We clean solar farms on contract, and we want our own battery quadcopter that washes panels with water without touching them. Our crews will fly it, fix it and pay for the spares, so whatever gets bent on site should come off and be replaced in the field. Plan on 100 a year for our depots. I'd like parts and assembly under €14,000 each. Our workshop has mills, lathes, sheet metal, welding and printers. We also have regular suppliers for castings, composites, extrusions, plastics, rubber, springs, heat treatment, coating, circuit boards and cable looms.

It should carry 60 kg of water and weigh 48 kg without it, battery included. Our flight permit stops at 110 kg at take-off. It needs 20 litres a minute at 25 bar, and the spray has to sweep through 45 degrees from side to side in flight. With a full tank I need 5 minutes in the air, enough to empty it and come home. Packs are 66.6 V, because we already own the chargers, and a pack must change without tools. Each rotor should manage 540 N at its peak, twice its share in the hover at 110 kg. The pilot needs to see from the horizon to straight down.

It travels in a van, blades on, in a space 1.7 m wide, 1.3 m long and 1.0 m high. One person gets it ready without tools. The filler can't be higher than 900 mm, since we fill from the ground. It works outdoors from 0 to 40 °C in dust and its own spray, and it must stand safely full, empty or packed for the road.

---

**1. What the full tank asks of the rotors**

- At 110 kg each rotor hovers on 110 × 9.81 / 4 = 270 N. The peak is 540 N.
- My mass sum comes out heavier, so I size the drives for 118 kg, or 290 N each.
- Four 1360 mm propellers draw about 61 A each, and pumps and electronics 18 A. Using 80% of a 30 Ah pack gives 24 / 262 × 60 = 5.5 minutes.
- With 1100 mm propellers, rotor power rises by 1360 / 1100. The current becomes 320 A and the time 4.5 minutes, so they lose.
- The rotors stand 1700 mm apart across and 1540 mm along, which leaves 180 mm between neighbouring discs.

**2. Getting a 3 m machine into the van**

Open, it spans 1700 + 1360 = 3060 mm. Fixed arms with the blades off are still about 1880 mm wide over the pods, so the arms must fold.

- **Fold path.** Each arm turns 134° about a pin rolled 11° from upright. Rear arms swing forward and up, front arms back and down, so they pass each other.
- **Arm.** The tube is 6061-T6, 50 × 2 mm. At the sleeve's mouth, 540 N × 693 mm / 3480 mm³ = 108 MPa, against a yield near 240. Carbon would save about 1 kg over four arms; the price target decides for aluminium.
- **Hinge.** A 7075 fork holds the arm's sleeve between two ears on a 10 mm shoulder screw. Bending is 540 × 0.765 × cos 11° = 405 N m. If the pin took it all, its bushes would carry about 75 MPa.
- **Latch.** Thrust gives 79 N m about the rolled pin, and rotor torque 34.6. Over 75 mm that is 1.5 kN on the hook. Its 6° wedge is self-locking, and a thumb screw bars the lever.
- **Folded.** A rear arm lies on a cradle. Only its weight holds it there, so on the road a 10 mm webbing strap with a cam buckle ties it down, through a slot in the cradle. A front arm's weight draws it out of its seat, so it snaps into a clip.

**3. Water low, between the beams**

A tank on top of the frame, 440 × 467 mm, needs at least 292 mm of height for 60 litres. From its seat at 670 mm it would end at 962, above the filler limit. I let the tank hang through the frame instead.

- Its belly is 320 mm wide in a 326 mm opening. The 3 mm a side covers a moulding tolerance of 1.5% (2.4 mm a side).
- Its shoulders rest on 10 mm rubber pads on the side beams. Two slotted keepers hold it down.
- Beams are 60 × 30 × 2 mm box. A cross beam sees 540 × (850 − 178) mm = 363 N m, about 74 MPa at its bolt holes and 84 at its inner tongue screws.
- Milled corner blocks join the beams with bonded and screwed tongues, and carry the forks and legs.

**4. Standing full, empty and half folded**

Folding two arms on one end can put the centre of mass an estimated 311 mm from the middle. Shoes on the skids' bends therefore carry the pads out to 352 mm. That spares 41 mm, too little on a slope: the shoes must reach further, by a sum still to do. The legs are 30 × 1.5 mm tube, splayed so that the skids stand 542 mm apart.

**5. Rotor, hub and blades**

- **Torque.** 290 N at 1830 rpm takes about 3.5 kW at the shaft, or 18.5 N m. The slightly rearward centre of mass raises the rear pair to about 19.1. The 138 × 30 mm outrunner is rated at 19.2 N m steady and 34.6 peak. It drives directly, so there is no gearbox to wear.
- **Bearings.** There are two 6003s. The lower one is fixed and takes 540 N against a static rating near 3.2 kN; the upper one slides on a wave spring.
- **Cooling.** The bell's eight spokes act as a fan over the windings.
- **Blades.** They are bought in balanced pairs and lie back for the van. At 2494 rpm a 330 g blade pulls about 6.4 kN, shared by a 7075 hub below and a bar above.

**6. Water at 25 bar**

- Two 10 L/min plunger pumps share the flow. Each makes 417 W of hydraulic power from a 500 W motor, which leaves little for losses.
- Three nozzles pass 3 × 6.7 = 20.1 L/min.
- A plain 10 mm poppet would need 196 N to open at 25 bar. A pressure-balanced one needs about 15 N, within its coil's 20 N.
- A servo swings the nozzle bar through a crank and link. I allow 0.4 N m at the bar; the servo gives 1.1 × 17.6 / 24.4 = 0.8 N m steady at the worse end of the swing.

**7. Power and leads**

- The pack drops onto a blind-mate socket behind the tank, and a spring latch catches it.
- Two 35 mm² leads run inside the side beams to copper bars of 64 mm² in a sealed case in the nose. The plugs are rated at 350 A, against 262 A in the hover, and at 700 A for 30 s, against 616 A at the peak.
- Arm leads run inside the tubes, with about twice the slack that folding draws out. A rubber grip behind each fork keeps the pull off the plugs.
- Suction hoses are wire-reinforced. At 13 mm bore each pump draws at 1.3 m/s.
- The camera's tilt motor gives 0.02 N m; the 22 g camera, about 5 mm off balance, needs 0.001.

**8. How the pieces are made**

- **Frame and arms:** sawn 6061 box and tube, drilled in jigs. Legs are bent soft, then aged.
- **Forks, sleeves, levers, hubs:** milled 7075; a fork's pin holes are reamed in one set-up.
- **Corner blocks, mounts, manifold, power case:** milled 6061.
- **Motor base and bell:** turned, then milled. The shaft is hardened and ground stainless.
- **Plates, battery bay and floor:** laser-cut 5052, bent where needed.
- **Tank:** rotationally moulded HDPE with its threads. Caps are turned.
- **Pods and covers:** moulded ASA. Only the pod shroud needs slides.
- **Cradles, shoes, tee clamps, nose shell:** PA12 powder printing, with no tools to pay for.
- **Gaskets and grips:** laser-cut rubber, and foam for the power case's lid.
- **Bought:** motor parts, controllers, blades, battery, pumps, valve, servo, camera, radars, avionics, fittings, road straps.

**9. Order of assembly**

1. Bond and screw the corner blocks and beams.
2. Fit legs, crossbars and tee clamps.
3. Bolt on the battery bay and floor, pump plate, tray and power case, then the avionics.
4. Fit the nose shell, pumps and spray unit.
5. Lower in the tank, set its keepers and connect the hoses.
6. Build each motor and arm on the bench. Dowel on the forks, then pin the arms.
7. Fit cradles and propellers, close the covers and drop in the battery.

**Service:** an arm comes off after its propeller and pod shroud are removed, its leads are undone, the cradle beside its hinge is unscrewed and the hinge pin is drawn. One fork design fits all four corners. Blades, shoes and legs unbolt. The bonded beams and corner blocks can't be changed on site, so field repair is missed there: they need a joint that is only bolted.

**10. Check against the brief**

- **60 kg of water:** the drives lift it, but at about 118 kg. Missed within the permit, where it carries about 52 kg.
- **48 kg empty:** missed. Rotors 7.7, arms 14.6, battery 12.5, tank 2.9 and the rest 17.4 make 55 kg, or about 58 with leads and hoses. Carbon arms would save 1 kg; the rest has no cheap cure. Will 58 kg empty, and so about 52 kg of water a flight, do?
- **110 kg at take-off:** met only with a part-filled tank, so it needs an overflow at about 52 litres. Each must be set with its machine on a scale: 1.5% in a tank's size is 4.5% of its water, or 2.3 kg, and the fuses, switches and longer shoes add weight.
- **540 N a rotor:** not shown. 2494 rpm takes 2494 / 45 = 55 V, which leaves 11 V for the drop in pack and windings at 616 A; that has to be worked out. Then fold joint and drive are to be load tested.
- **5 minutes full:** 5.5 by the current sum, 3 of them to empty the tank; to be tested.
- **20 L/min at 25 bar:** to be tested, because pump losses decide it. The nozzles need the pumps' full 25 bar, yet one 6 mm bore hose feeds them at 11.8 m/s: its loss must be summed first, then the hose widened or stronger pumps chosen.
- **45° sweep:** met, about 47° from the linkage.
- **View:** met at the horizon, as the camera tilts to 15° above it; missed straight down. The camera turns that far, but the nozzle bar hangs in its line of sight. The camera must move ahead of it, perhaps displacing the landing light.
- **66.6 V pack, changed without tools:** met, by 18 cells of 3.7 V and a latch with a pull knob.
- **Van space:** met, about 1520 × 1150 × 900 mm in 1700 × 1300 × 1000, with the blades laid back.
- **Ready without tools:** to be tested. Latches, thumb screws and straps work by hand, but the pull that frees a front arm from its clip isn't known yet. One person can't lift 58 kg out of the van, so it also needs a ramp or hoist.
- **Filler under 900 mm:** met, 814 at the cap's highest edge.
- **Spray, dust, 0 to 40 °C:** to be tested. The rear motors hover at 99% of their rating. Their heat in 40 °C air has to be calculated, and may ask for a larger motor.
- **Standing safely:** missed half folded on a slope, otherwise to be tested. Folding one side after the other leaves the most room.
- **€14,000:** not costed, nor are the workshop hours for 100 a year; both are due before release. Aluminium arms, printed small parts and the rotationally moulded tank serve it. Tools for the two large covers are the least certain to pay back.

Weak spots:

- The loss of one rotor brings it down. The flight controller therefore keeps it inside a fence, set for each site, over ground closed to people. How far that ground must reach beyond the fence has still to be worked out from height and speed.
- The drives have no fuses of their own behind the pack's. Each needs one that carries its peak but saves its lead, and room in the power case.
- No sensor proves that a latch is shut. A switch on each must block the start until the hook holds its pin, but never stop a motor in flight.
- The rear arms' straps must come off before flight. Each is 250 mm long, and the propeller passes about 110 mm from its slot, so one left in a cradle could be caught. They are red, and the crew counts both back into their bag before the start.
- The main current disturbs the compass. The flight controller corrects it by the current that the pack reports, as set on each machine under load, and takes its heading from the two satellite antennas.

Open points, not yet in the model that follows:

- Holding up release: shoes, overflow, camera, fuses, switches, the frame's joints, the ramp or hoist, the sums and tests in section 10 and your answer on the weight and the water.
- Before the first flight: the ground to close beyond the fence, and the load tests of fold joint and drive.

design.py (build123d, millimetres) builds the pieces and their assembly, and ends with product, the parts list, where each made piece names the folder of its shop programs. Its other words: bodies: what moves as one, the first standing still; joins: how the copies of a body hold; joints: a tree, each at 0 in the pose drawn; stops: copies that meet at the end of a range; loops: pins that close a linkage; springs: their two ends; cables: drawn only; order: each copy with the way it comes from, and how far; show: about six seconds of the product at work; bends: pressed aside as the other moves; carries: the load of its use; yearly: how many are made in a year; spec: the ratings, loads, sizes and flows of such a product; drives: what moves each axis; tools: tool points with their payload; balances: it walks, flies, swims or balances. Part 1 of 5:

FILE: design.py
"""Solar panel cleaning quadcopter: four folding arms, a 60 litre tank, two pumps and a swinging nozzle bar."""
from functools import cache
from math import atan, cos, degrees, hypot, pi, radians, sin, sqrt, tan

from build123d import *


# ---------------------------------------------------------------- sizes
PITCH = {2.5: 0.45, 3: 0.5, 4: 0.7, 5: 0.8, 6: 1, 8: 1.25}
CLEAR = {2.5: 2.9, 3: 3.4, 4: 4.5, 5: 5.5, 6: 6.6, 8: 8.5}
PORT_D, PORT_PITCH, PORT_CORE, PORT_DEEP = 13.16, 1.337, 11.8, 9.2  # G1/4 pipe thread
FEED_D, FEED_PITCH, FEED_LEN, FEED_BORE = 20.96, 1.814, 11, 15  # G1/2 pipe thread
LEAD_IN = 0.5
SKIN, SHEET, PLATE, BEND_R, PLATE_BEND_R = 1, 2, 3, 2, 3
TAPPING_D, TAPPING_PILOT, DRAFT = 3.5, 2.8, 1

# Layout. The nose points to -y.
MOTOR_X, MOTOR_Y, ARM_Z = 850, 770, 630
ARM_ANGLE, ARM_LEN = 38, 765  # from the cross axis; hinge face to rotor axis
HINGE_ROLL, FOLD = 11, 134  # the rolled pins swing the front arms down and the rear arms up
CORNERS = {"front right": (1, -1), "front left": (-1, -1), "rear right": (1, 1), "rear left": (-1, 1)}
ROTOR_ANGLE = {"front right": 75, "front left": 56, "rear right": 77, "rear left": 141}
BLADE_LEAD = {"front right": (-2, 2), "front left": (5, -5), "rear right": (0, 0), "rear left": (0, 0)}

# Centre frame
BEAM_W, BEAM_H, BEAM_WALL = 30, 60, 2
SIDE_X, SIDE_HALF, CROSS_Y, CROSS_HALF = 178, 182, 236, 120
TONGUE_W, TONGUE_H, TONGUE_LEN, TONGUE_TIP, TONGUE_SCREWS, TONGUE_HOLE = 25.6, 55.6, 38, 16, (14, 31), 8.1  # bonded with epoxy in the 0.2 all round, and screwed
SIDE_SCREWS, CROSS_SCREWS = ([half - depth for depth in TONGUE_SCREWS] for half in (SIDE_HALF, CROSS_HALF))
BEAM_BOLT_X, BEAM_BOLT_Z, SPACER_D, SPACER_HOLE = 55, 14, 8, 8.1
BLOCK_H, BLOCK_HALF, BLOCK_FLOOR = 70, 36, 8
BLOCK_POCKET = [(169.5, 278), (134, 250), (134, 227), (173, 188), (201.5, 237)]
BLOCK_COVER_SCREW, TONGUE_EYE = (127, 238), 25  # a lightening hole through the cross tongue
ARM_WAY, BEAM_WAY, WINDOW_WAY, WINDOW_BACK, WINDOW_WALL = 26, 22, 30, 40, 5  # cable ways
GRIP_SEAT, GRIP_DEEP, GRIP_T, GRIP_SQUEEZE = 30, 5, 6, 0.6
BEAM_FACE, BEAM_TOP, BEAM_UNDER = CROSS_Y + BEAM_W / 2, ARM_Z + BEAM_H / 2, ARM_Z - BEAM_H / 2

# Fold hinge: x along the arm from the butting faces, y toward the pin, z along the pin
FORK_LEN, FORK_W, FORK_H, FORK_GAP, FORK_EAR, FORK_BACK = 60, 60, 70, 58, 20, 11
FORK_POCKET, FORK_BOLT, EAR_LEAD_IN = (52, 56), 18, 1
DOWEL_D, DOWEL_LEN, DOWEL_Z, DOWEL_TIGHT, DOWEL_FREE = 5, 12, 23, 4.98, 5.03  # two dowels set the fork's roll on its block
PIN_Y, PIN_D, KNUCKLE_R, BUSH_D, BUSH_LEN, BUSH_FLANGE, HINGE_PLAY = 37, 10, 10, 12, 12, 1, 0.2
KNUCKLE_HALF = (FORK_GAP - HINGE_PLAY) / 2 - BUSH_FLANGE
EAR_FRONT = [(FORK_EAR, 14 - FORK_W / 2), (FORK_EAR, FORK_W / 2 - 8), (KNUCKLE_R, PIN_Y + KNUCKLE_R)]
SLEEVE_D, SLEEVE_LEN, SLEEVE_HEAD, SLEEVE_W, SLEEVE_H, SLEEVE_SEAT, SLEEVE_WAY = 57, 72, 32, 58, 57.8, 10, 40
SLEEVE_BORE, KEY_X, KEY_HOLE = 50.3, 26, 5.1  # the tube is bonded with epoxy; two short screws key it near its end, where it hardly bends
LATCH_Y, LATCH_PIVOT, LATCH_CATCH, LATCH_PIN, LATCH_T, LATCH_LIFT = -38, 20, -11, 8, 12, 14.5
LUG_R, LUG_H, LUG_GAP, LATCH_BORE = 8, 30, 12.4, 8.03
CLAW_WEDGE, CLAW_TIP, CLAW_THROAT = 6, -33.5, -44  # the claw's face is a self-locking wedge, with 2 of travel left to take up wear
CLAW = [(LATCH_CATCH - LATCH_PIN / 2 / cos(radians(CLAW_WEDGE)) - (y - LATCH_Y) * tan(radians(CLAW_WEDGE)), y) for y in (CLAW_TIP, CLAW_THROAT)]
LOCK_X, LOCK_BOSS, LOCK_LEN, LOCK_TURNS = 40, -54, 30, 7.5  # a thumb screw in the lever's tail drives the wedge home and bars the lever
LEVER_OUTLINE = [CLAW[0], (-17.5, CLAW_TIP), (-27, -46), (-22, LOCK_BOSS), (58, LOCK_BOSS), (92, -47), (92, -43), (32, -43), (26, -31), (7, -30.2), (2, -30.2), (-1, CLAW_THROAT), CLAW[1]]
SPRING_X, SPRING_SEAT, SPRING_HOLE = 52, -27, 9
SPRING_D, SPRING_WIRE, SPRING_COILS, SPRING_FREE, SPRING_FITTED = 8, 0.9, 8, 26, 20
CRADLE_AT, CRADLE_W, CRADLE_JAW, CRADLE_SCREWS, CRADLE_FOOT = 540, 44, 26.8, [(-44, 16.5), (-34, -16.5)], 5  # the horns stand out as far as the folded tube lies
BUMPER_D, BUMPER_H, BUMPER_Y = 10, 3, -13
CLIP_JAW_W, CLIP_JAW_T = 22, 8  # the sprung jaw under a folded front arm
STRAP_SLOT, STRAP_LOW = (11, 90, 3), 36.5  # under a folded rear arm's axis, for the 10 mm strap that ties it down on the road

# Arm and pod: x outward from the rotor axis, z up from the tube's axis
TUBE_D, TUBE_WALL, TUBE_END, NOTCH_W, NOTCH_DEEP = 50, 2, 27, 10, 8  # the drive's 50 mm tube seat, with its locating notch
LEAD_SLOT_X, LEAD_SLOT, DECK_WINDOW = -46, (26, 26), (-63, -35, 36)
DECK_X, DECK_W, DECK_UNDER, DECK_TOP = (-133, 36), 70, 28, 33  # motor mount
SADDLES, SADDLE_W, CLAMP_Y, CLAMP_GAP, CAP_EAR, CAP_LOW = (0, -100), 16, 30, 0.5, -18, -31
ESC_X, ESC_W, ESC_TOP, ESC_SCREWS = (-135, -79), 62, 70, [(x, y) for x in (-126, -84) for y in (-25, 25)]
LEAD_CLAMP_X, LEAD_CLAMP_W, LEAD_CLAMP_H, LEAD_SQUEEZE = -71, 12, 9, 0.5  # holds the controller's leads down on the deck
LEAD_CLAMP_SCREWS, LEAD_LANES, PHASE_LANES = [(LEAD_CLAMP_X, y) for y in (-CLAMP_Y, CLAMP_Y)], {"signal": 7, "plus": 0, "minus": -7}, (-14, 14, 21)
POD_WALL, POD_SEAM, POD_FLOOR, POD_SCREWS, BOSS_FLOOR, ROTOR_GAP = 2, 26, -35, [(-41, 74), (-41, -74)], 2.5, 3
POD_BELT = [(85, 34), (36, 83), (-41, 83), (-85, 42), (-141, 40)]
TUB_RINGS = [(POD_FLOOR, [(72, 20), (40, 36), (-45, 36), (-85, 29), (-114, 27)]), (-23, [(82, 27), (38, 52), (-43, 52), (-85, 39), (-118, 38)]), (POD_SEAM, POD_BELT)]
SHROUD_RINGS = [(POD_SEAM, [*POD_BELT[:3], (-93, 34.5)]), (35, [(84.7, 33.9), (35.9, 82.7), (-40.9, 82.7), (-92.6, 34.5)]), (50, [(79.5, 33), (33, 79.5), (-37, 79.5), (-87, 31.5)])]
HOOD_RINGS = [(POD_SEAM, [(-50, 43.25), POD_BELT[-1]]), (63, [(-55, 38), (-140.3, 38)]), (76, [(-60, 31), (-139, 31)])]
TUB_RIB, TUB_RIB_GAP = (1.4, 2.8), (20, -88)
LIGHT_W, LIGHT_H, LIGHT_Z, HOOD_VENTS, VENT_SLOT = 54, 30, 52, (53, 59), (44, 2.5)

# Motor
MOTOR_D, RING_BORE, RING_LOW, BELL_UNDER, BELL_TOP, BELL_RIM = 148, 139, 50, 90, 103, 94
FAN_FLOOR, FAN_VANES, FAN_VANE, FAN_EYE = 97, 8, 6, 58  # the bell's spokes are the vanes of a fan, which blows out under the disc
STATOR_D, STATOR_LOW, STATOR_H, STATOR_TEETH, STATOR_YOKE, STATOR_WEB, STATOR_PCD = 138, 53, 30, 24, 100, 7, 57
TOOTH_W, YOKE_T, COIL_W, COIL_LEN = 7, 4, 13, 15
MOTOR_TORQUE, COIL_END, LINK_D, LINK_H = 19.2, 4, 106, 4  # N m, steady
PHASE_TAILS = [(-sqrt((LINK_D / 2) ** 2 - y ** 2), y) for y in PHASE_LANES]
BASE_D, BASE_SHOULDER, TOWER_D, BASE_PCD, BASE_PILOT, BASE_WAY = 68, 65, 46, 54, 42, 31
BASE_WAIST, BASE_RIB = 46.5, 12  # four ribs take the screws, and stand in the cooling air
BEARING_BORE, BEARING_D, BEARING_W, BEARINGS = 17, 35, 10, (45, 77)  # 6003, clearance C3
BEARING_SEAT, BEARING_SLIDE, JOURNAL = BEARING_D - 0.02, BEARING_D + 0.01, BEARING_BORE + 0.005  # the lower bearing (N7) is fixed and takes the thrust; the upper one slides on a wave spring
CIRCLIP_T, CIRCLIP_GROOVE = 1.5, (37, BEARINGS[0] - 1.6, BEARINGS[0])  # DIN 472; grooves: diameter, from, to
CREEP_RING, CREEP_GROOVE = (34.5, 1.8), (38, 81, 83.5)  # an O-ring keeps the sliding ring from creeping round in its seat
WAVE_BORE, WAVE_D, WAVE_FITTED, SPACER_BORE, SPACER_OUTSIDE = 29, 34.5, 1.5, 17.1, 21
SPACER_LEN, SHAFT_END = BEARINGS[1] - BEARINGS[0] - BEARING_W, BEARINGS[0] + 0.4  # the shaft ends short, so that the end screw clamps both inner rings and their spacer
SHAFT_SEAT, SHAFT_HEAD, SPIGOT_D, SPIGOT_TOP, PROP_PCD, PAD_D = 18, 24, 15, 112, 40, 54  # propeller face: 15 spigot, four M5 on 40
DISC_D, DISC_PCD, END_WASHER, SHAFT_THREAD, SHAFT_HOLLOW = 151, 124, (22, 3), 15, (9, 42)
TOWER_TOP, HUB_Z, DUST_GAP = BEARINGS[1] + BEARING_W, BELL_TOP + 2, 0.6  # the bell runs close over the upper bearing, and keeps spray off it
BASE_PROFILE = [(BEARING_D / 2 + LEAD_IN, DECK_TOP - 2), (BASE_PILOT / 2 - LEAD_IN, DECK_TOP - 2), (BASE_PILOT / 2, DECK_TOP - 2 + LEAD_IN), (BASE_PILOT / 2, DECK_TOP),
                (BASE_D / 2, DECK_TOP), (BASE_D / 2, BASE_SHOULDER), (TOWER_D / 2, BASE_SHOULDER), (TOWER_D / 2, TOWER_TOP - 1), (TOWER_D / 2 - 1, TOWER_TOP),
                (BEARING_D / 2 + LEAD_IN, TOWER_TOP), (BEARING_SLIDE / 2, TOWER_TOP - LEAD_IN), (BEARING_SLIDE / 2, BEARINGS[1] - WAVE_FITTED), (BASE_WAY / 2, BEARINGS[1] - WAVE_FITTED),
                (BASE_WAY / 2, BEARINGS[0] + BEARING_W), (BEARING_SEAT / 2, BEARINGS[0] + BEARING_W), (BEARING_SEAT / 2, DECK_TOP - 2 + LEAD_IN)]
BELL_PROFILE = [(SHAFT_SEAT / 2, TOWER_TOP), (11.2, TOWER_TOP), (11.2, TOWER_TOP + DUST_GAP), (PAD_D / 2, TOWER_TOP + DUST_GAP), (PAD_D / 2 + 7, BELL_UNDER), (RING_BORE / 2 - 0.55, BELL_UNDER),
                (RING_BORE / 2 - 0.05, BELL_UNDER + 0.5), (RING_BORE / 2 - 0.05, BELL_RIM), (MOTOR_D / 2, BELL_RIM), (MOTOR_D / 2, BELL_TOP), (PAD_D / 2, BELL_TOP), (PAD_D / 2, HUB_Z),
                (SHAFT_HEAD / 2 + 0.5, HUB_Z), (SHAFT_HEAD / 2 + 0.5, HUB_Z - 4), (SHAFT_SEAT / 2 + LEAD_IN, HUB_Z - 4), (SHAFT_SEAT / 2, HUB_Z - 4 - LEAD_IN)]
SHAFT_PROFILE = [(BEARING_BORE / 2 - LEAD_IN, SHAFT_END), (JOURNAL / 2, SHAFT_END + LEAD_IN), (JOURNAL / 2, TOWER_TOP + 0.5), (SHAFT_SEAT / 2 + 0.018, TOWER_TOP + 1.5),
                 (SHAFT_SEAT / 2 + 0.018, HUB_Z - 4), (SHAFT_HEAD / 2, HUB_Z - 4), (SHAFT_HEAD / 2, HUB_Z - 0.2), (SPIGOT_D / 2 - 0.02, HUB_Z - 0.2),
                 (SPIGOT_D / 2 - 0.02, SPIGOT_TOP - 1), (SPIGOT_D / 2 - 1, SPIGOT_TOP)]

# Propeller
BLADE_PIVOT, HUB_T, HUB_BLOCK, HUB_END_R, BAR_T, BAR_SEAT = 45, 10, 42, 14, 8, 6
EYE_R, EYE_T, BLADE_BUSH, WASHER_D, WASHER_T = 20, 12, 12, 30, 1.5
BLADE_SWING = {"CCW": (-101, 105), "CW": (-105, 101)}  # until the root meets the hub's block
PROP_HOLE, PROP_SEAT, BLADE_HOLE, BLADE_SEAT = 5.3, 10, 8.1, 15
BAR_RIB, BAR_BOSS, BAR_FLANK = 14, 22, 7  # a rib joins the bosses of the blade bolts
HUB_HOLLOW = (30, 18)  # under the bar
BLADE_PLAY, BRAKE_CORD, BRAKE_SEAT, BRAKE_DEEP = 0.2, 2.5, 18.5, 1.9  # an O-ring presses on the upper washer, and gives the blade its friction
HUB_GAP = EYE_T + 2 * WASHER_T + BLADE_PLAY
BUSH_HEIGHT = HUB_GAP + BRAKE_DEEP
# from the pivot: distance, leading edge, trailing edge, height, pitch angle, thickness
BLADE_ROWS = [(10, 16.5, -16.5, 0, 0, 11.6), (30, 19, -22, 0.4, 3, 11.6), (55, 24, -37, 1.2, 10, 11.6), (90, 29, -56, 3, 16, 11.2), (130, 32, -64, 4.5, 18, 10.5), (200, 33, -63, 6, 17, 9.5),
              (300, 32, -55, 6.5, 15, 8), (420, 30, -46, 5.5, 12, 6.4), (530, 25, -37, 2, 10, 4.7), (595, 16, -33, -2, 8.5, 3.5), (635, 0, -31, -6, 7, 2.5)]
BLADE_EDGE, ROOT_EDGE, ROOT_LEN = 0.8, 10, 110  # the edges thicken toward the eye
BLADES_SHUT, BLADES_OUT = 88, {-1: 40, 1: -10}  # for carrying: each pair laid back, and turned off its arm

# Landing gear
LEG_D, LEG_WALL, LEG_TOP, LEG_SPLAY, LEG_RAKE, LEG_BEND, SKID_Z = 30, 1.5, (166, 243), 10.4, 11, 60, 22
SOCKET_D, SOCKET_BORE, SOCKET_LEN, SOCKET_PLUG, SOCKET_PCD, SOCKET_BOLT = 36, 30.2, 78, 22, 24, 55
LEG_HOLE = {4: 4.2, 6: 6.2}
BAR_D, BAR_WALL, BAR_Z, TEE_WALL, TEE_LEN, TEE_REACH, TEE_BOLT = 25, 1.5, 277, 3.5, 64, 58, 44
TEE_EARS, TEE_EAR_T = [(25, 25), (27, -16)], 7
SKID_PAD_LEN, SHOE_D, SHOE_TOE, SHOE_RISE, SHOE_BOLTS, SUCTION_X = 70, 36, 352, 40, (15, 55), -130

# Tank
TANK_WALL, TANK_SEAT, TANK_TOP, TANK_FACET, TANK_LEDGE, TANK_LOW = 3, 670, 760, 25, 587, 255  # it keeps 1.5% of its size clear of the frame all round
TANK_PLAN = [(122, -252), (152, -182), (220, -132), (220, 175), (180, 215)]  # the front corners are scooped
WAIST_PLAN = [(108, -200), (150, -158), (150, 158), (108, 200)]
BELLY_PLAN = [(115, -213), (160, -168), (160, 168), (115, 213)]
TANK_BEADS, BELLY_SIDE = (410, 510), [(-230, 355), (-60, TANK_LOW), (110, TANK_LOW), (230, 340)]  # the belly slopes to the sump
NECK_Y, GASKET_T, GASKET_FREE = 52, 3.4, 4
BIG_NECK, BIG_NECK_AT, BIG_LEAN, BIG_CAP = 112, (172, 784), 19, (135, 25.5, 6.5, 6)  # cap: diameter, height, roof, rounding
SMALL_NECK, SMALL_NECK_AT, SMALL_CAP = 52, (-90, 777), (66, 24, 5, 4)
NECK_LEN, NECK_ROUND, NECK_FLARE, SUMP_Z = 17, 2, 10, 234
NECK_PITCH, NECK_TURNS, NECK_CREST, NECK_FLANK, NECK_SLACK, NECK_START, NECK_RELIEF = 6, 1.5, 1.5, 15, 0.8, -13, 9  # coarse threads, moulded with the necks
NECK_CORE, NECK_PLAY, NECK_MOUTH = ({BIG_NECK: big, SMALL_NECK: small} for big, small in ((105, 46), (0.9, 0.5), (88, 32)))  # the caps' play a side takes up the tank's 1.5%
VENT_STEM, VENT_D, VENT_PCD, VENT_HOLES, VENT_FLAP = 3, 2.5, 12, 6, 20  # an umbrella valve lets air in as the tank empties
CAP_FLUTES, FLUTE_D, FLUTE_BITE, FLUTE_DEEP, CAP_GRIP = {BIG_NECK: 14, SMALL_NECK: 6}, 30, 2, 14, (92, 14, 4)  # grip: across, bar, depth
TANK_PAD, KEEPER_PLAN = (29, 280), [(168, 80), (190, 98), (190, 122), (168, 140), (168, 176), (132.3, 176), (150.3, 158)]
KEEPER_SCREWS, KEEPER_SLOT, KEEPER_SPACER, RIVET_NUT_HOLE, RIVET_NUT_HEAD = (-110, 110), 8, 4, 9, 1.5

# Nose
NOSE_WALL, NOSE_FLOOR, NOSE_SEAM, NOSE_DECK, NOSE_BACK = 2.5, 600, 660, 684, -257
NOSE_BELT = [(196, -346), (164, -442), (110, -472), (0, -480)]
SHELL_RINGS = [(NOSE_FLOOR, [(108, NOSE_BACK), (178, -328), (142, -412), (98, -440), (0, -447)]),
               (628, [(108, NOSE_BACK), (196, -346), (159, -436), (106, -465), (0, -473)]),
               (NOSE_SEAM, [(108, NOSE_BACK), *NOSE_BELT])]
COVER_RINGS = [(NOSE_SEAM, [(128, NOSE_BACK), (148, -232), (196, -232), (196, -341), *[(x - 1, y - 3) if k == 0 else (x, y) for k, (x, y) in enumerate(NOSE_BELT)]]),
               (NOSE_DECK, [(128.3, NOSE_BACK - 0.5), (148.3, -232.5), (194, -232.5), (194, -338), (178, -345), (150, -440), (105, -459), (0, -467)])]
STEP_RINGS = [(NOSE_DECK - 4, [(128, NOSE_BACK - 1.5), (144, -262), (145, -345), (123, -450), (96, -460), (0, -466)]),
              (706, [(122, NOSE_BACK - 2), (135, -264), (135, -343), (116, -449), (95, -459), (0, -465)])]
CREST_RINGS = [(NOSE_DECK - 4, [(126, NOSE_BACK - 3), (96, -459), (0, -465.5)]), (732, [(110, NOSE_BACK - 4), (89, -459), (0, -465)])]
STEP_SLOPE, CREST_SLOPE = 0.07, 0.155
TOWER_AT, RTK_TOWER_D, RTK_TOWER_TOP = (160, -306), 36, 723
NOSE_SCREWS = [(0, -446), (-137, -425), (137, -425), (-166, -358), (166, -358)]
BEZEL_Y, BEZEL_Z, BEZEL_DEEP, LAMP_SCREW = -456, 621, 40, 20
BEZEL_OUTLINE = [(40, 31), (52, 19), (50, -17), (34, -31)]
LAMP_W, LAMP_H = 62, 44
RADIO_PLACES, RADIO_LEN = {s: Plane(origin=(s * 180, -378, 621), z_dir=(s * 0.9, -0.2, -0.36)).location for s in (-1, 1)}, 140  # the right socket is for a second antenna
REAR_RINGS = [(615, [(112, 256), (174, 339), (125, 448), (0, 454)]), (650, [(112, 257), (172, 338), (124, 446), (0, 452)]), (669.5, [(112, 258), (160, 332), (116, 438), (0, 444)])]
REAR_LID = [(205, 221), (205, 240), (172, 284), (150, 320)]

# Avionics
TRAY_Z, TRAY_FLANGE, TRAY_PLAN = 605, (75, 656), [(75, -266), (100, -266), (148, -325), (120, -400), (60, -425)]
GIMBAL_Y, GIMBAL_POST, DOME_R, DOME_Z, TILT_Z, YOKE_HALF, CAMERA_W = -356, 26, 38, -48, -59, 27, 30
TRAY_WINDOWS = [(0, GIMBAL_Y, 164, 70), (0, -293, 100, 40), (-100, -302, 32, 32), (100, -302, 32, 32)]  # x, y, width, length
TRAY_SCREWS = [(x * s, y) for x, y in ((130, -345), (74, -410)) for s in (-1, 1)]
CASE_HALF, CASE_BACK, CASE_FRONT, CASE_LOW, CASE_RIM = 62, -BEAM_FACE - 2 * PLATE, -418, TRAY_Z + PLATE, 675  # the sealed case of the bus bars and the power board
CASE_WALL, CASE_FLOOR, CASE_BLOCK, CASE_BOSS, CASE_LEDGE, CASE_ROUND, CASE_CHAMFER = 3, 2, (40, 15), 10, 4, 8.5, 3
BUS_Y, PLUG_PITCH, PLUG_Z, SEAT_HALF, SEAT_LEN, SEAT_LOW = -318, 34, 652, 67, 102, 631  # each side is thickened into a seat for three sockets
BREATHER_D, BREATHER_PITCH, BREATHER_Z = 6, 0.75, 614  # a membrane plug at the floor lets damp out
LID_SCREWS, LID_HALF, LID_GASKET, LID_GASKET_FREE = [(x * s, y) for x, y in ((45, -264), (63, BUS_Y - PLUG_PITCH / 2), (57, -413)) for s in (-1, 1)], SEAT_HALF + 1, 2, 3
BOARD_Y, BOARD_L, BOARD_W, BOARD_T, BOARD_LIFT = -340, 100, 128, 2, 8.5
BOARD_HOLE, BOARD_HOLES = 3.2, [(x * s, y) for x, y in ((44, 52), (40, -59)) for s in (-1, 1)]
BOARD_Z = CASE_LOW + CASE_FLOOR + BOARD_LIFT
PACK_VOLTS, TERMINAL_W, TERMINAL_H, TERMINAL_PINS = 66.6, 9, 12, (5.08, 1.5)  # pins: pitch, hole
BUS_T, BUS_W, POST_FLATS, POST_STUD, POST_RELIEF = 4, 16, 7, 8, 1.5 * PITCH[4]
BUS_X, BUS_BAND, BUS_POST, MAIN_SIDE = ({"plus": plus, "minus": minus} for plus, minus in ((47, 30), (PLUG_PITCH, PLUG_PITCH / 2), (30, 15), (1, -1)))  # rails, the band between them, its standoff, its main socket
BUS_Z = {pole: BOARD_Z + BOARD_T + TERMINAL_H + post for pole, post in BUS_POST.items()}  # the lower bar is 16 over the converters, and 11 under the upper one
TERMINALS = [(0, BUS_Y - BOARD_Y + band) for band in BUS_BAND.values()]
MAIN_ROW, DRIVE_ROWS = BUS_Y + PLUG_PITCH, {"rear": BUS_Y, "front": BUS_Y - PLUG_PITCH}
POWER_PLUGS = {"Drive plug": (("plus", "minus"), 12, 6, 5), "Plus plug": (("plus",), 14, 8, 8), "Minus plug": (("minus",), 14, 8, 8)}  # poles; each tab's width, thickness and screw
PLUG_BODY, PLUG_PLAY, PLUG_CUT, PLUG_FLANGE, PLUG_FLANGE_T, PLUG_TAIL = (16, 31), 0.4, 13, (32, 40), 4, 98
PLUG_SCREWS, PLUG_GASKET, PLUG_GASKET_FREE = [(x, y) for x in (-12, 12) for y in (-10, 10)], 1.6, 2
SEAL_Y, SEAL_Z, SEAL_D, SEAL_WAYS = -386, 633, 28, [(9, 0), (4.5, 8), (0, 0), (-4.5, 8), (-9, 0)]  # a split seal in each side, for five small leads and a pump's
PUMP_PLUG, PUMP_PLUG_AT, PUMP_PIN_X, PUMP_PINS = (20, 14, 8), (40, SEAL_Y - BOARD_Y), 33, [(-4.5, 1.8), (0.5, 1.8), (3.5, 1), (5.5, 1)]  # pins: place, hole
PLUG_ROWS, PLUG_COLUMN = (-33, -39.5, -46, -52.5, -59), 14
PLUG_SIDES = {1: ("Flight controller", "Camera", "Radar", "RTK receiver", "Light"), -1: ("Valve", "Height sensor", "Flow meter", "Radio", "Servo")}
SIGNAL_PLUGS = {name: (s * PLUG_COLUMN, y) for s, names in PLUG_SIDES.items() for name, y in zip(names, PLUG_ROWS)}
AVIONICS_Z, DAMPER_D, DAMPER_H = CASE_RIM + LID_GASKET, 8, 8
AVIONICS = {"Flight controller": (0, 46, 72, 19), "RTK receiver": (43, 32, 46, 15), "Radio": (-43, 32, 46, 13)}  # x, width, length, height
COMPASS_D, COMPASS_H, COMPASS_X, COMPASS_Y = 36, 10, -28, -436  # with a second satellite receiver, under the tip of the crest
GROMMET_AT, GROMMET_HOLE, CAMERA_WAY = (102, -382), 20, 16

# Battery bay
BAY_HALF, BAY_BACK, BAY_LOW, BAY_TOP, BAY_FLOOR = 91, 423.5, 346, 667, 372
GUIDE_W, GUIDE_LOW, GUIDE_BOLT, GUIDE_PITCH, BAY_FLARE = 25, 377, 10, 125, 2  # two angles behind the pack guide it down to its socket, with 1 of play
BAY_SIDE_END, GUIDE_LEN = BAY_BACK - SHEET, BAY_TOP - GUIDE_LOW
BAY_BOLTS, BAY_BOLT_Z, BAY_LOCK = (272, 384, 410), 356, (385, 560)
CATCH_BOLT, CATCH_REACH, CATCH_TRAVEL, CATCH_STUD, CATCH_FLANGE, CATCH_BODY = (14, 10), 10, 9, 16, (22, 44, 3), (20, 17, 24)  # a slam latch on the right wall springs into the pack as it seats
BAY_WINDOWS = [(320, 590, 90, 110), (338, 452, 130, 136), (393, 618, 30, 60)]  # y, z, length, height
STAY_FRONT, STAY_BACK, STAY_LOW, STAY_NOTCH = 299, 332, 254, 30  # the floor's flanges run down to the rear crossbar
BATTERY, BATTERY_Y, BATTERY_BOSS, BATTERY_PLUG_Y, BATTERY_PLUG, BATTERY_PLUG_SCREW = (174, 158, 300), 342, 88.5, 288, (50, 22), 36
RANGER = (45, 44, 20)  # the height radar hangs under the bay, far behind the jets

# Pumps
PUMP_GAP, PUMP_Z, PUMP_FOOT, PUMP_PORT, PUMP_BOSS = 11, 462, 33, 104, 35
BUFFER_D, BUFFER_H, PUMP_MOUNTS = 15, 15, [(x, z) for x in (25, 92) for z in (-15, 15)]
PUMP_Y = -(BEAM_FACE + PLATE + BUFFER_H + PUMP_FOOT)

# Spray unit: from the middle of the front crossbar
HOUSING_X, HOUSING_Y, HOUSING_LOW, HOUSING_ROOF, HOUSING_WALL = (-72, 42), (-45, 22), -79, -16, 3
HOUSING_SCREWS = [(x, z) for x in (-66, 36) for z in (-73, -22)]
SPRAY_CLAMP = [(x, y) for x in (-56, 26) for y in (-17, 17)]
MANIFOLD_T, VALVE_X, VALVE_BLOCK, VALVE_TOP, INLET_Z, OUTLET_Z, VALVE_SEAT, GALLERY_D = 17, -22, (52, 36), 60, 46, 30, 41, 8
VALVE_THREAD, VALVE_PITCH, VALVE_CORE, VALVE_LIFT = 16, 1.5, 14.5, 3
VALVE_NOSE, VALVE_STEP, POPPET_D, POPPET_SEAT = 13, 35.5, 10, 9.6  # the cartridge's nose seals in a step between inlet and outlet
SERVO_AT, CRANK_PIN, ROCKER_AT, ROCKER_PIN, LINK_PIN, LINK_T, SERVO_SWING = (-46, -30), (-60, -50), (0, -48), (0, -70), 5, 5, (-23, 19)
SERVO_SCREWS = [(x, z) for x in (-7, 24) for z in (-7, 7)]
ROCKER_T, ROCKER_BORE, NOZZLE_BAR, NOZZLE_BAR_LEN, NOZZLE_BAR_TOP, GALLERY_Z, NOZZLES = 13.8, 10, (20, 26), 78, -87, -97, (23, 45, 67)
RADAR_AT, RADAR_W, RADAR_T, RADAR_SCREW, BRACKET_AT, BRACKET_W = (80, 56), 88, 24, 39, (61, -32), 36
PLATE_FRONT = HOUSING_Y[0] - PLATE
ROCKER_FRONT = PLATE_FRONT - 1 - ROCKER_T

# Leads and hoses
MAIN_LEAD, ARM_LEAD, PHASE_LEAD, PUMP_LEAD, SIGNAL_LEAD, COAX = 10, 6.5, 6.5, 6, 3.5, 2.5
HOSE, SUCTION_HOSE, FEED_HOSE, SUCTION_BORE = 10, 19, 22, 13  # braided 6 bore after the pumps; wire-reinforced, good for full vacuum, to them and (16 bore) from the tank
CLIP_REACH, CLIP_RISE, CLIP_LEGS = 13, 7.3, 1.6  # P-clip for a 10 mm lead
RED_LEAD, BLACK_LEAD = "red rubber", "black rubber"
LEAD_RISES = {"signal": 7.4, "plus": 2.3, "minus": -4.3}  # one above the other, through the arm and its fold
SLACK = [(560, 0), *[(530 - 50 * k, 22 * (-1) ** k) for k in range(9)], (80, -8)]  # waves in the tube, with twice the 43 that the fold draws out

# ---------------------------------------------------------------- helpers
UP, DOWN = (Align.CENTER, Align.CENTER, Align.MIN), (Align.CENTER, Align.CENTER, Align.MAX)
X, Y, Z = Vector(1, 0, 0), Vector(0, 1, 0), Vector(0, 0, 1)


def at(point, way=Z):
    return Plane(origin=point, z_dir=way).location


def slab(xs, ys, zs, mode=Mode.ADD):
    with Locations(tuple((a + b) / 2 for a, b in (xs, ys, zs))):
        Box(*(abs(b - a) for a, b in (xs, ys, zs)), mode=mode)


def drill(d, depth, lead_in=0):
    Cylinder(d / 2, depth, align=DOWN, mode=Mode.SUBTRACT)
    if lead_in:
        Cone(d / 2, d / 2 + lead_in, lead_in, align=DOWN, mode=Mode.SUBTRACT)


def tap(d, depth, pitch=None):
    """A blind thread, with the core hole three pitches deeper."""
    pitch = pitch or PITCH[d]
    drill(d, depth)
    drill(round(d - pitch, 1), depth + 3 * pitch)


def drafted(d, height, mode=Mode.ADD):
    """A moulded boss or a core pin: d across at the place where it ends, and wider by the draft toward its root, so far above (or below, if negative)."""
    ends = d / 2, d / 2 + abs(height) * tan(radians(DRAFT))
    Cone(*(ends if height > 0 else ends[::-1]), abs(height), align=UP if height > 0 else DOWN, mode=mode)


def around(pcd, count=4, start=45):
    return [(pcd / 2 * cos(radians(start + 360 * k / count)), pcd / 2 * sin(radians(start + 360 * k / count))) for k in range(count)]


def square(half):
    return [(x, y) for x in (-half, half) for y in (-half, half)]


def across_y(half):
    """A whole outline from its right half."""
    return [*half, *[(-x, y) for x, y in reversed(half) if x]]


def across_x(half):
    return [*half, *[(x, -y) for x, y in reversed(half)]]


def outline(points, mode=Mode.ADD):
    """A polygon in the open sketch, whichever way round its corners are listed."""
    turn = sum(a[0] * b[1] - b[0] * a[1] for a, b in zip(points, [*points[1:], points[0]]))
    return Polygon(*(points if turn > 0 else points[::-1]), align=None, mode=mode)


def corners(sketch, points):
    return [min(sketch.vertices(), key=lambda v: hypot(v.X - x, v.Y - y)) for x, y in points]


def inset(points, wall):
    """The polygon that lies a wall's thickness inside another."""
    ring = [Vector(*p) for p in points]
    side = 1 if sum(a.cross(b).Z for a, b in zip(ring, [*ring[1:], ring[0]])) > 0 else -1
    inner = []
    for before, here, after in zip([ring[-1], *ring], ring, [*ring[1:], ring[0]]):
        m, n = (Z.cross((b - a).normalized()) * side for a, b in ((before, here), (here, after)))
        p = here + (m + n) * (wall / (1 + m.dot(n)))
        inner.append((p.X, p.Y))
    return inner


def faceted(rings, whole, wall=0, ends=(-1, -1), slope=0):
    """A faceted body through level outlines. With a wall it is the room inside; ends moves its floor and roof by so many walls.
    slope tilts the roof down toward the nose."""
    wires = []
    for k, (z, half) in enumerate(rings):
        last = k == len(rings) - 1
        z += wall * (ends[1] if last else ends[0] if k == 0 else 0)
        wires.append(Wire.make_polygon([(x, y, z + last * slope * (y - NOSE_BACK)) for x, y in inset(whole(half), wall * 1.1)]))
    return Solid.make_loft(wires, ruled=True)


def turned(profile):
    """The face of a turned piece's section, from (radius, z) corners, to revolve about z."""
    return Face(Wire.make_polygon([(r, 0, z) for r, z in profile]))


def heading(place, way):
    return (place * Pos(way)).position - place.position


def pod_place(sx, sy):
    return Location((sx * MOTOR_X, sy * MOTOR_Y, ARM_Z), (0, 0, sy * (ARM_ANGLE if sx > 0 else 180 - ARM_ANGLE)))


def hinge_place(sx, sy):
    return pod_place(sx, sy) * Pos(-ARM_LEN, 0, 0) * Rot(-sx * HINGE_ROLL + (180 if sx == sy else 0), 0, 0)


def leg_point(z):
    """The axis of the rear right leg at a height."""
    drop = ARM_Z - BLOCK_H / 2 - z
    return Vector(LEG_TOP[0] + drop * tan(radians(LEG_SPLAY)), LEG_TOP[1] + drop * tan(radians(LEG_RAKE)), z)


LEG_HEAD, LEG_FOOT, BAR_END = leg_point(ARM_Z - BLOCK_H / 2), leg_point(SKID_Z), leg_point(BAR_Z)
LEG_UP = (LEG_HEAD - LEG_FOOT).normalized()
LEG_LEAN = LEG_UP.get_angle(Z)
LEG_BEARING = degrees(atan(LEG_UP.Y / LEG_UP.X))
LEG_PLANE = Plane(origin=(LEG_FOOT.X, 0, SKID_Z), x_dir=Y, z_dir=Y.cross(LEG_UP))
SKID_END = LEG_FOOT.Y - LEG_BEND * tan(radians(LEG_UP.get_angle(Y) / 2))  # where the bend begins
BAR_TO_LEG = LEG_UP.get_angle(-X)
BAR_HALF = round(BAR_END.X - LEG_D / 2 - 4)
BAR_HOLES = (TEE_BOLT - BAR_END.X, SUCTION_X, BAR_END.X - TEE_BOLT)
BLOCK_FACE = Pos(0, 0, -ARM_Z) * pod_place(1, 1) * Pos(-ARM_LEN - FORK_LEN, 0, 0)
SOCKET_TOP = Rot(0, LEG_LEAN, 0)
BIG_NECK_PLACE = Location((BIG_NECK_AT[0], NECK_Y, BIG_NECK_AT[1]), (0, BIG_LEAN, 0))
SMALL_NECK_PLACE = Pos(SMALL_NECK_AT[0], NECK_Y, SMALL_NECK_AT[1])
SUMP_PLACE = Location((0, NECK_Y, SUMP_Z), (180, 0, 0))
NECKS = [(BIG_NECK_PLACE, BIG_NECK, 58), (SMALL_NECK_PLACE, SMALL_NECK, 36), (SUMP_PLACE, SMALL_NECK, 36)]
TANK_MOUTHS = [(place, NECK_MOUTH[d]) for place, d, length in NECKS]
# where the other arm of a side lies when folded, seen from the front right fork
FOLDED_ARM = hinge_place(1, -1).inverse() * hinge_place(1, 1) * Pos(0, PIN_Y) * Rot(0, 0, FOLD) * Pos(CRADLE_AT, -PIN_Y)


# ---------------------------------------------------------------- centre frame
def beam_bolts():
    return [(x, ARM_Z + z) for x in (-BEAM_BOLT_X, BEAM_BOLT_X) for z in (-BEAM_BOLT_Z, BEAM_BOLT_Z)]


def make_side_beam():
    with BuildPart() as beam:
        with BuildSketch(Plane.XZ):
            RectangleRounded(BEAM_W, BEAM_H, BEAM_WALL)
            Rectangle(BEAM_W - 2 * BEAM_WALL, BEAM_H - 2 * BEAM_WALL, mode=Mode.SUBTRACT)
        extrude(amount=SIDE_HALF, both=True)
        with Locations(*[(0, s * y) for y in SIDE_SCREWS for s in (-1, 1)]):
            Hole(TONGUE_HOLE / 2)
        with Locations(*[at((0, y, -BEAM_H / 2), -Z) for y in KEEPER_SCREWS]):
            drill(RIVET_NUT_HOLE, BEAM_WALL)
    return beam.part


def make_cross_beam():
    with BuildPart() as beam:
        with BuildSketch(Plane.YZ):
            RectangleRounded(BEAM_W, BEAM_H, BEAM_WALL)
            Rectangle(BEAM_W - 2 * BEAM_WALL, BEAM_H - 2 * BEAM_WALL, mode=Mode.SUBTRACT)
        extrude(amount=CROSS_HALF, both=True)
        with Locations(*[(s * x, 0) for x in CROSS_SCREWS for s in (-1, 1)]):
            Hole(TONGUE_HOLE / 2)
        with Locations(*[at((x, -BEAM_W / 2, z - ARM_Z), -Y) for x, z in beam_bolts()]):
            drill(CLEAR[5], BEAM_W)
            drill(SPACER_HOLE, BEAM_WALL)  # spacers keep the bolts from crushing the box
    return beam.part

def make_corner_block_a():
    """Rear right and front left. Two tongues go into the beams; the fork's screws and dowels have a pattern for either roll."""
    side_in, side_out, cross_in, cross_out = (c + s * TONGUE_W / 2 for c in (SIDE_X, CROSS_Y) for s in (-1, 1))
    side_end, cross_end, slope = SIDE_HALF - TONGUE_LEN, CROSS_HALF - TONGUE_LEN, tan(radians(ARM_ANGLE))
    near, far = ((BLOCK_FACE * Pos(0, s * BLOCK_HALF)).position for s in (-1, 1))
    hollows = [(side_out, near.Y - (near.X - side_out) * slope), (far.X - (far.Y - cross_out) / slope, cross_out), (CROSS_HALF + 8, cross_in), (side_in, SIDE_HALF + 6)]
    tips = [(side_in, side_end), (side_out, side_end), (cross_end, CROSS_Y + TONGUE_TIP / 2), (cross_end, CROSS_Y - TONGUE_TIP / 2)]
    shoulder_out, shoulder_in = (CROSS_HALF - 8, cross_out), (CROSS_HALF - 8, cross_in)
    neck_out, neck_in = ((CROSS_HALF - 20, y) for x, y in tips[2:])
    with BuildPart() as block:
        with BuildSketch() as plan:
            outline([*tips[:2], hollows[0], (near.X, near.Y), (far.X, far.Y), hollows[1], shoulder_out, neck_out, *tips[2:], neck_in, shoulder_in, *hollows[2:]])
            fillet(corners(plan, [*hollows, neck_out, neck_in]), 10)
            chamfer(corners(plan, tips), 1)
        extrude(amount=BLOCK_H / 2, both=True)
        for s in (-1, 1):
            slab((0, MOTOR_X), (0, SIDE_HALF), (s * TONGUE_H / 2, s * BLOCK_H), Mode.SUBTRACT)
            slab((0, CROSS_HALF), (0, MOTOR_Y), (s * TONGUE_H / 2, s * BLOCK_H), Mode.SUBTRACT)
            with Locations(*[at((x, y, s * TONGUE_H / 2), s * Z) for x, y in [*[(SIDE_X, y) for y in SIDE_SCREWS], *[(x, CROSS_Y) for x in CROSS_SCREWS]]]):
                tap(8, 12)
        with BuildSketch(Plane.XY.offset(BLOCK_FLOOR - BLOCK_H / 2)) as pocket:
            outline(BLOCK_POCKET)
            fillet(pocket.vertices(), 8.5)
        extrude(amount=BLOCK_H, mode=Mode.SUBTRACT)
        with Locations(*[(LEG_TOP[0] + x, LEG_TOP[1] + y) for x, y in around(SOCKET_PCD, start=45 + LEG_BEARING)]):
            Hole(CLEAR[6] / 2)
        with Locations((*BLOCK_COVER_SCREW, BLOCK_H / 2)):
            tap(4, 9)
        with Locations(at((SIDE_X, side_end, 0), -Y)):
            drill(BEAM_WAY, TONGUE_LEN + 36, LEAD_IN)
        with Locations(at((CROSS_HALF - TONGUE_LEN / 2, cross_in, 0), -Y)):
            drill(TONGUE_EYE, TONGUE_W)
        with Locations(BLOCK_FACE * at((0, 0, 0), X)):
            drill(GRIP_SEAT, GRIP_DEEP, LEAD_IN)
            drill(ARM_WAY, 24)
        with Locations(BLOCK_FACE * at((-WINDOW_BACK, BLOCK_HALF, 0), Y)):
            drill(WINDOW_WAY, 18, LEAD_IN)
        with Locations(*[BLOCK_FACE * Rot(roll, 0, 0) * at((0, y, z), X) for roll in (-HINGE_ROLL, HINGE_ROLL) for y, z in square(FORK_BOLT)]):
            tap(6, 11)
        with Locations(*[BLOCK_FACE * Rot(roll, 0, 0) * at((0, 0, z), X) for roll in (-HINGE_ROLL, HINGE_ROLL) for z in (-DOWEL_Z, DOWEL_Z)]):
            drill(DOWEL_TIGHT, 19)
    return block.part


def make_corner_block_b():
    with BuildPart() as block:
        add(make_corner_block_a().mirror(Plane.YZ))
    return block.part


def make_lead_grip():
    """Slipped over an arm's leads, on which it is tight; the fork squeezes it in its seat, so that folding doesn't pull on the plugs."""
    with BuildPart() as grip:
        with BuildSketch():
            Circle(GRIP_SEAT / 2 - 0.1)
            with Locations(((LEAD_RISES["plus"] + LEAD_RISES["minus"]) / 2, 0)):
                SlotOverall(2 * ARM_LEAD - GRIP_SQUEEZE, ARM_LEAD - GRIP_SQUEEZE, mode=Mode.SUBTRACT)
            with Locations((LEAD_RISES["signal"], 0)):
                Circle((SIGNAL_LEAD - GRIP_SQUEEZE) / 2, mode=Mode.SUBTRACT)
            Rectangle(GRIP_SEAT, 0.6, align=(Align.MIN, Align.CENTER), mode=Mode.SUBTRACT)
        extrude(amount=GRIP_T)
    return grip.part


# ---------------------------------------------------------------- fold hinge
def lug(x, root):
    """A latch lug's outline, running straight into the wall at y = root."""
    with BuildSketch() as sketch:
        with Locations((x, LATCH_Y)):
            Circle(LUG_R)
        outline([(x - LUG_R, LATCH_Y), (x + LUG_R, LATCH_Y), (x + LUG_R, root), (x - LUG_R, root)])
    return sketch.sketch


def make_hinge_fork():
    half = FORK_W / 2
    with BuildPart() as fork:
        with BuildSketch() as plan:
            outline([(-FORK_LEN, -half), (FORK_EAR - 14, -half), *EAR_FRONT, (-8, PIN_Y + KNUCKLE_R), (-34, half), (-FORK_LEN, half)])
            fillet(corners(plan, [(KNUCKLE_R, PIN_Y + KNUCKLE_R), (-8, PIN_Y + KNUCKLE_R), (-34, half), (FORK_EAR, -half + 14)]), KNUCKLE_R)
        extrude(amount=FORK_H / 2, both=True)
        extrude(lug(LATCH_CATCH, -half), amount=LUG_H / 2, both=True)
        slab((-FORK_LEN, 0), (-half, -FORK_W), (-LUG_GAP / 2, LUG_GAP / 2), Mode.SUBTRACT)
        slab((0, FORK_LEN), (-FORK_W, FORK_W), (-FORK_GAP / 2, FORK_GAP / 2), Mode.SUBTRACT)  # the sleeve's head nests between the ears
        with BuildSketch(Plane.YZ):  # room for the knuckle
            with Locations((PIN_Y, 0)):
                RectangleRounded(56, FORK_GAP, 7.5)
        extrude(amount=-KNUCKLE_R - 3, mode=Mode.SUBTRACT)
        with BuildSketch(Plane.YZ):
            RectangleRounded(*FORK_POCKET, 7.5)
        extrude(amount=FORK_BACK - FORK_LEN, mode=Mode.SUBTRACT)
        with Locations(at((-FORK_LEN, 0, 0), -X)):
            drill(ARM_WAY, FORK_BACK, LEAD_IN)
        with Locations(*[at((FORK_BACK - FORK_LEN, y, z), X) for y, z in square(FORK_BOLT)]):
            drill(CLEAR[6], FORK_BACK)
        for s in (-1, 1):
            for start, end in zip(EAR_FRONT, EAR_FRONT[1:]):  # lead-in for the sleeve and its bushes
                with BuildSketch(Plane(origin=(*start, s * FORK_GAP / 2), x_dir=Z, z_dir=Vector(end) - Vector(start))):
                    Rectangle(EAR_LEAD_IN * sqrt(2), EAR_LEAD_IN * sqrt(2), rotation=45)
                extrude(amount=FORK_W, both=True, mode=Mode.SUBTRACT)
            with Locations(at((-FORK_LEN, 0, s * DOWEL_Z), -X)):
                drill(DOWEL_FREE, FORK_BACK, LEAD_IN)
            with Locations(at((0, PIN_Y, s * FORK_H / 2), s * Z)):
                drill(PIN_D, FORK_H / 2, LEAD_IN)
            with Locations(at((LATCH_CATCH, LATCH_Y, s * LUG_H / 2), s * Z)):
                drill(LATCH_PIN, LUG_H / 2, LEAD_IN)
            with Locations(*[at((x, y, s * FORK_H / 2), s * Z) for x, y in CRADLE_SCREWS]):
                drill(4, (FORK_H - FORK_POCKET[1]) / 2)
    return fork.part


def make_arm_sleeve():
    half = SLEEVE_W / 2
    with BuildPart() as sleeve:
        with BuildSketch(Plane.YZ):
            RectangleRounded(SLEEVE_W, SLEEVE_H, 8)
        extrude(amount=SLEEVE_HEAD)
        with BuildSketch(Plane.YZ):
            Circle(SLEEVE_D / 2)
        extrude(amount=SLEEVE_LEN)
        with BuildSketch() as knuckle:
            with Locations((0, PIN_Y)):
                Circle(KNUCKLE_R)
            outline([(0, 15), (SLEEVE_HEAD, 15), (SLEEVE_HEAD, half), (KNUCKLE_R / 2, PIN_Y + KNUCKLE_R * sqrt(3) / 2), (0, PIN_Y)])
            fillet(corners(knuckle, [(0, PIN_Y - KNUCKLE_R)]), 6.5)
        extrude(amount=KNUCKLE_HALF, both=True)
        extrude(lug(LATCH_PIVOT, -half), amount=LUG_H / 2, both=True)
        slab((0, SLEEVE_LEN), (-half, -SLEEVE_W), (-LUG_GAP / 2, LUG_GAP / 2), Mode.SUBTRACT)
        with Locations(at((SLEEVE_LEN, 0, 0), X)):
            drill(SLEEVE_BORE, SLEEVE_LEN - SLEEVE_SEAT, 1)
        with Locations(at((0, 0, 0), -X)):
            drill(SLEEVE_WAY, SLEEVE_SEAT, LEAD_IN)
        with Locations(*[at((x, -half, 0), -Y) for x in (LOCK_X, SPRING_X)]):
            drill(SPRING_HOLE, half + SPRING_SEAT)
        for s in (-1, 1):
            slab((-KNUCKLE_R, SLEEVE_LEN), (20, SLEEVE_W), (s * KNUCKLE_HALF, s * FORK_GAP), Mode.SUBTRACT)  # room for the bushes' flanges
            with Locations(at((0, PIN_Y, s * KNUCKLE_HALF), s * Z)):
                drill(BUSH_D, FORK_GAP / 2, LEAD_IN)
            with Locations(at((LATCH_PIVOT, LATCH_Y, s * LUG_H / 2), s * Z)):
                drill(LATCH_PIN, LUG_H / 2, LEAD_IN)
            with Locations(at((KEY_X, 0, s * SLEEVE_H / 2), s * Z)):
                drill(5, half / 2)
    return sleeve.part


def make_latch_lever():
    """The claw's slope rides over the catch pin as the arm is swung open, and its wedge draws the butting faces together; pressing the tail frees it.
    With the arm folded, its heel rests on the sleeve."""
    with BuildPart() as lever:
        with BuildSketch() as plan:
            outline(LEVER_OUTLINE)
            fillet(corners(plan, [CLAW[1]]), 3.2)
            fillet(corners(plan, [LEVER_OUTLINE[k] for k in (4, 7, 8, 11)]), 4)
            fillet(corners(plan, [LEVER_OUTLINE[k] for k in (2, 3, 5, 6, 10)]), 1.5)
        extrude(amount=LATCH_T / 2, both=True)
        with Locations((LATCH_PIVOT, LATCH_Y, LATCH_T / 2)):
            drill(LATCH_BORE, LATCH_T, LEAD_IN)
        with Locations(at((SPRING_X, SPRING_SEAT - SPRING_FITTED + 4, 0), Y)):
            drill(SPRING_HOLE, 4)
        with Locations(at((LOCK_X, LOCK_BOSS, 0), -Y)):
            drill(6, LATCH_T)
    return lever.part


def make_latch_spring():
    with BuildPart() as spring:
        Cylinder(SPRING_D / 2, SPRING_FITTED, align=UP)
        Hole(SPRING_D / 2 - SPRING_WIRE)
    return spring.part


def cradle_body(clip):
    """The horn on a fork in which the other arm of that side lies when folded; a clip has a second, sprung jaw."""
    seat = Plane(FOLDED_ARM * Plane.YZ.location)
    with BuildPart() as cradle:
        with BuildSketch(seat):
            outline([(-19, CRADLE_JAW), (-19, CRADLE_JAW + 4), (20, 60), (44, 60), (32, 9), (0, 9), (0, CRADLE_JAW)])
        extrude(amount=CRADLE_W / 2, both=True)
        with BuildSketch(Plane(FOLDED_ARM)):
            outline(across_y([(7, -22), (10, 0), (CRADLE_W / 2, 28), (CRADLE_W / 2, 45)]))
        extrude(amount=80, both=True, mode=Mode.INTERSECT)
        if clip:
            back = CRADLE_JAW + CLIP_JAW_T
            with BuildSketch(seat):
                Circle(back)
                outline([(0, 0), (0, -back), (-19, 2 - back), (-28, -1 - back), (-29, 2 - back), (-19, -CRADLE_JAW), (-19, 0)])
                outline([(0, CRADLE_JAW), (0, 2 * back), (-back, 2 * back), (-back, -CRADLE_JAW), (0, -CRADLE_JAW)], Mode.SUBTRACT)
            extrude(amount=CLIP_JAW_W / 2, both=True)
        with BuildSketch(seat):
            Circle(TUBE_D / 2)
            outline([(0, -CRADLE_JAW), (0, CRADLE_JAW), (-30, CRADLE_JAW), (-30, -CRADLE_JAW)])
        extrude(amount=CRADLE_W, both=True, mode=Mode.SUBTRACT)
        split(bisect_by=Plane.XY.offset(FORK_H / 2))
        with BuildSketch(Plane.XY.offset(FORK_H / 2)) as foot:
            outline([(-55, -23), (-20, -23), (-16, 12), (-36, 23), (-55, 23)])
            fillet(foot.vertices(), 5)
        extrude(amount=CRADLE_FOOT)
        with Locations((0, PIN_Y, FORK_H / 2 + 9)):
            drill(20, 9)  # clears the hinge pin's head
        with Locations(*[(x, y, FORK_H / 2 + CRADLE_FOOT) for x, y in CRADLE_SCREWS]):
            drill(CLEAR[4], CRADLE_FOOT)
        along = heading(FOLDED_ARM, X)
        with BuildSketch(Plane.XY.offset(FORK_H / 2 + CRADLE_FOOT)):  # open wells for the screws
            for x, y in CRADLE_SCREWS:
                out = Vector(x, y) + Vector(along.X, along.Y) * (10 if along.Y * y > 0 else -10)
                SlotCenterPoint(out, (x, y), 9)
        extrude(amount=60, mode=Mode.SUBTRACT)
        if not clip:
            with Locations(FOLDED_ARM * Pos(0, 0, STRAP_LOW)):
                Box(*STRAP_SLOT, mode=Mode.SUBTRACT)
    return cradle.part


def make_cradle_right():
    return cradle_body(clip=False)


def make_cradle_left():
    with BuildPart() as cradle:
        add(cradle_body(clip=False).mirror(Plane.XY))
    return cradle.part


def make_clip_cradle_right():
    return cradle_body(clip=True)


def make_clip_cradle_left():
    with BuildPart() as cradle:
        add(cradle_body(clip=True).mirror(Plane.XY))
    return cradle.part


# ---------------------------------------------------------------- arm and pod
def arm_tube(roll):
    root = SLEEVE_SEAT - ARM_LEN
    with BuildPart() as tube:
        with BuildSketch(Plane.YZ.offset(root)):
            Circle(TUBE_D / 2)
            Circle(TUBE_D / 2 - TUBE_WALL, mode=Mode.SUBTRACT)
        extrude(amount=TUBE_END - root)
        with BuildSketch():
            with Locations((TUBE_END, 0)):
                SlotOverall(2 * NOTCH_DEEP, NOTCH_W)
            with Locations((LEAD_SLOT_X, 0)):
                RectangleRounded(*LEAD_SLOT, 6)
        extrude(amount=TUBE_D, mode=Mode.SUBTRACT)
        with Locations(Location((KEY_X - ARM_LEN, 0, 0), (roll, 0, 0))):
            Hole(KEY_HOLE / 2)
    return tube.part


def make_arm_tube_right():
    return arm_tube(-HINGE_ROLL)


def make_arm_tube_left():
    return arm_tube(HINGE_ROLL)


def make_motor_mount():
    with BuildPart() as mount:
        with BuildSketch(Plane.XY.offset(DECK_UNDER)):
            with Locations((sum(DECK_X) / 2, 0)):
                RectangleRounded(DECK_X[1] - DECK_X[0], DECK_W, 4)
            with Locations((sum(DECK_WINDOW[:2]) / 2, 0)):
                RectangleRounded(DECK_WINDOW[1] - DECK_WINDOW[0], DECK_WINDOW[2], 8.5, mode=Mode.SUBTRACT)
        extrude(amount=DECK_TOP - DECK_UNDER)
        for x in SADDLES:
            slab((x - SADDLE_W / 2, x + SADDLE_W / 2), (-DECK_W / 2, DECK_W / 2), (CLAMP_GAP, DECK_UNDER))
        with Locations(at((DECK_X[1], 0, 0), X)):
            drill(TUBE_D, DECK_X[1] - DECK_X[0])
        with BuildSketch(Plane.XY.offset(DECK_UNDER)):  # the key in the tube's notch
            with Locations((TUBE_END - NOTCH_DEEP + NOTCH_W / 2, 0)):
                Circle(NOTCH_W / 2 - 0.1)
        extrude(amount=-6)
        with Locations((0, 0, DECK_TOP)):
            drill(BASE_PILOT + 0.05, 2.5, LEAD_IN)
        with Locations(*[(x, y, DECK_TOP) for x, y in around(BASE_PCD)]):
            drill(CLEAR[6], DECK_TOP - DECK_UNDER)
        with Locations(*[(x, y, DECK_TOP) for x, y in (*ESC_SCREWS, *LEAD_CLAMP_SCREWS)]):
            drill(CLEAR[4], DECK_TOP - DECK_UNDER)
        with Locations(*[at((x, y, CLAMP_GAP), -Z) for x in SADDLES for y in (-CLAMP_Y, CLAMP_Y)]):
            tap(5, 13)
    return mount.part


def make_clamp_cap():
    with BuildPart() as cap:
        with BuildSketch(Plane.YZ) as side:
            outline(across_y([(DECK_W / 2, -CLAMP_GAP), (DECK_W / 2, CAP_EAR), (23.5, CAP_EAR), (11, CAP_LOW)]))
            fillet(corners(side, [(-23.5, CAP_EAR), (23.5, CAP_EAR)]), 4)
            Circle(TUBE_D / 2, mode=Mode.SUBTRACT)
        extrude(amount=SADDLE_W / 2, both=True)
        with Locations((0, -CLAMP_Y), (0, CLAMP_Y)):
            Hole(CLEAR[5] / 2)
        with Locations(at((0, 0, CAP_LOW), -Z)):
            drill(4, 10)
    return cap.part


def make_lead_clamp():
    """Stands on the deck, at z = 0. It takes the leads' pull off the controller's terminals, and keeps them down away from the rotor; a tooth bears on the thin one."""
    reach = ARM_LEAD / 2 + 0.25
    with BuildPart() as clamp:
        Box(LEAD_CLAMP_W, DECK_W, LEAD_CLAMP_H, align=UP)
        for first, last, d in ((PHASE_LANES[0], PHASE_LANES[-1], SIGNAL_LEAD), (PHASE_LANES[0], LEAD_LANES["plus"], ARM_LEAD), (*PHASE_LANES[1:], PHASE_LEAD)):
            slab((-LEAD_CLAMP_W, LEAD_CLAMP_W), (first - reach, last + reach), (0, d - LEAD_SQUEEZE), Mode.SUBTRACT)
        with Locations(*[(0, y) for x, y in LEAD_CLAMP_SCREWS]):
            Hole(4 / 2)
    return clamp.part
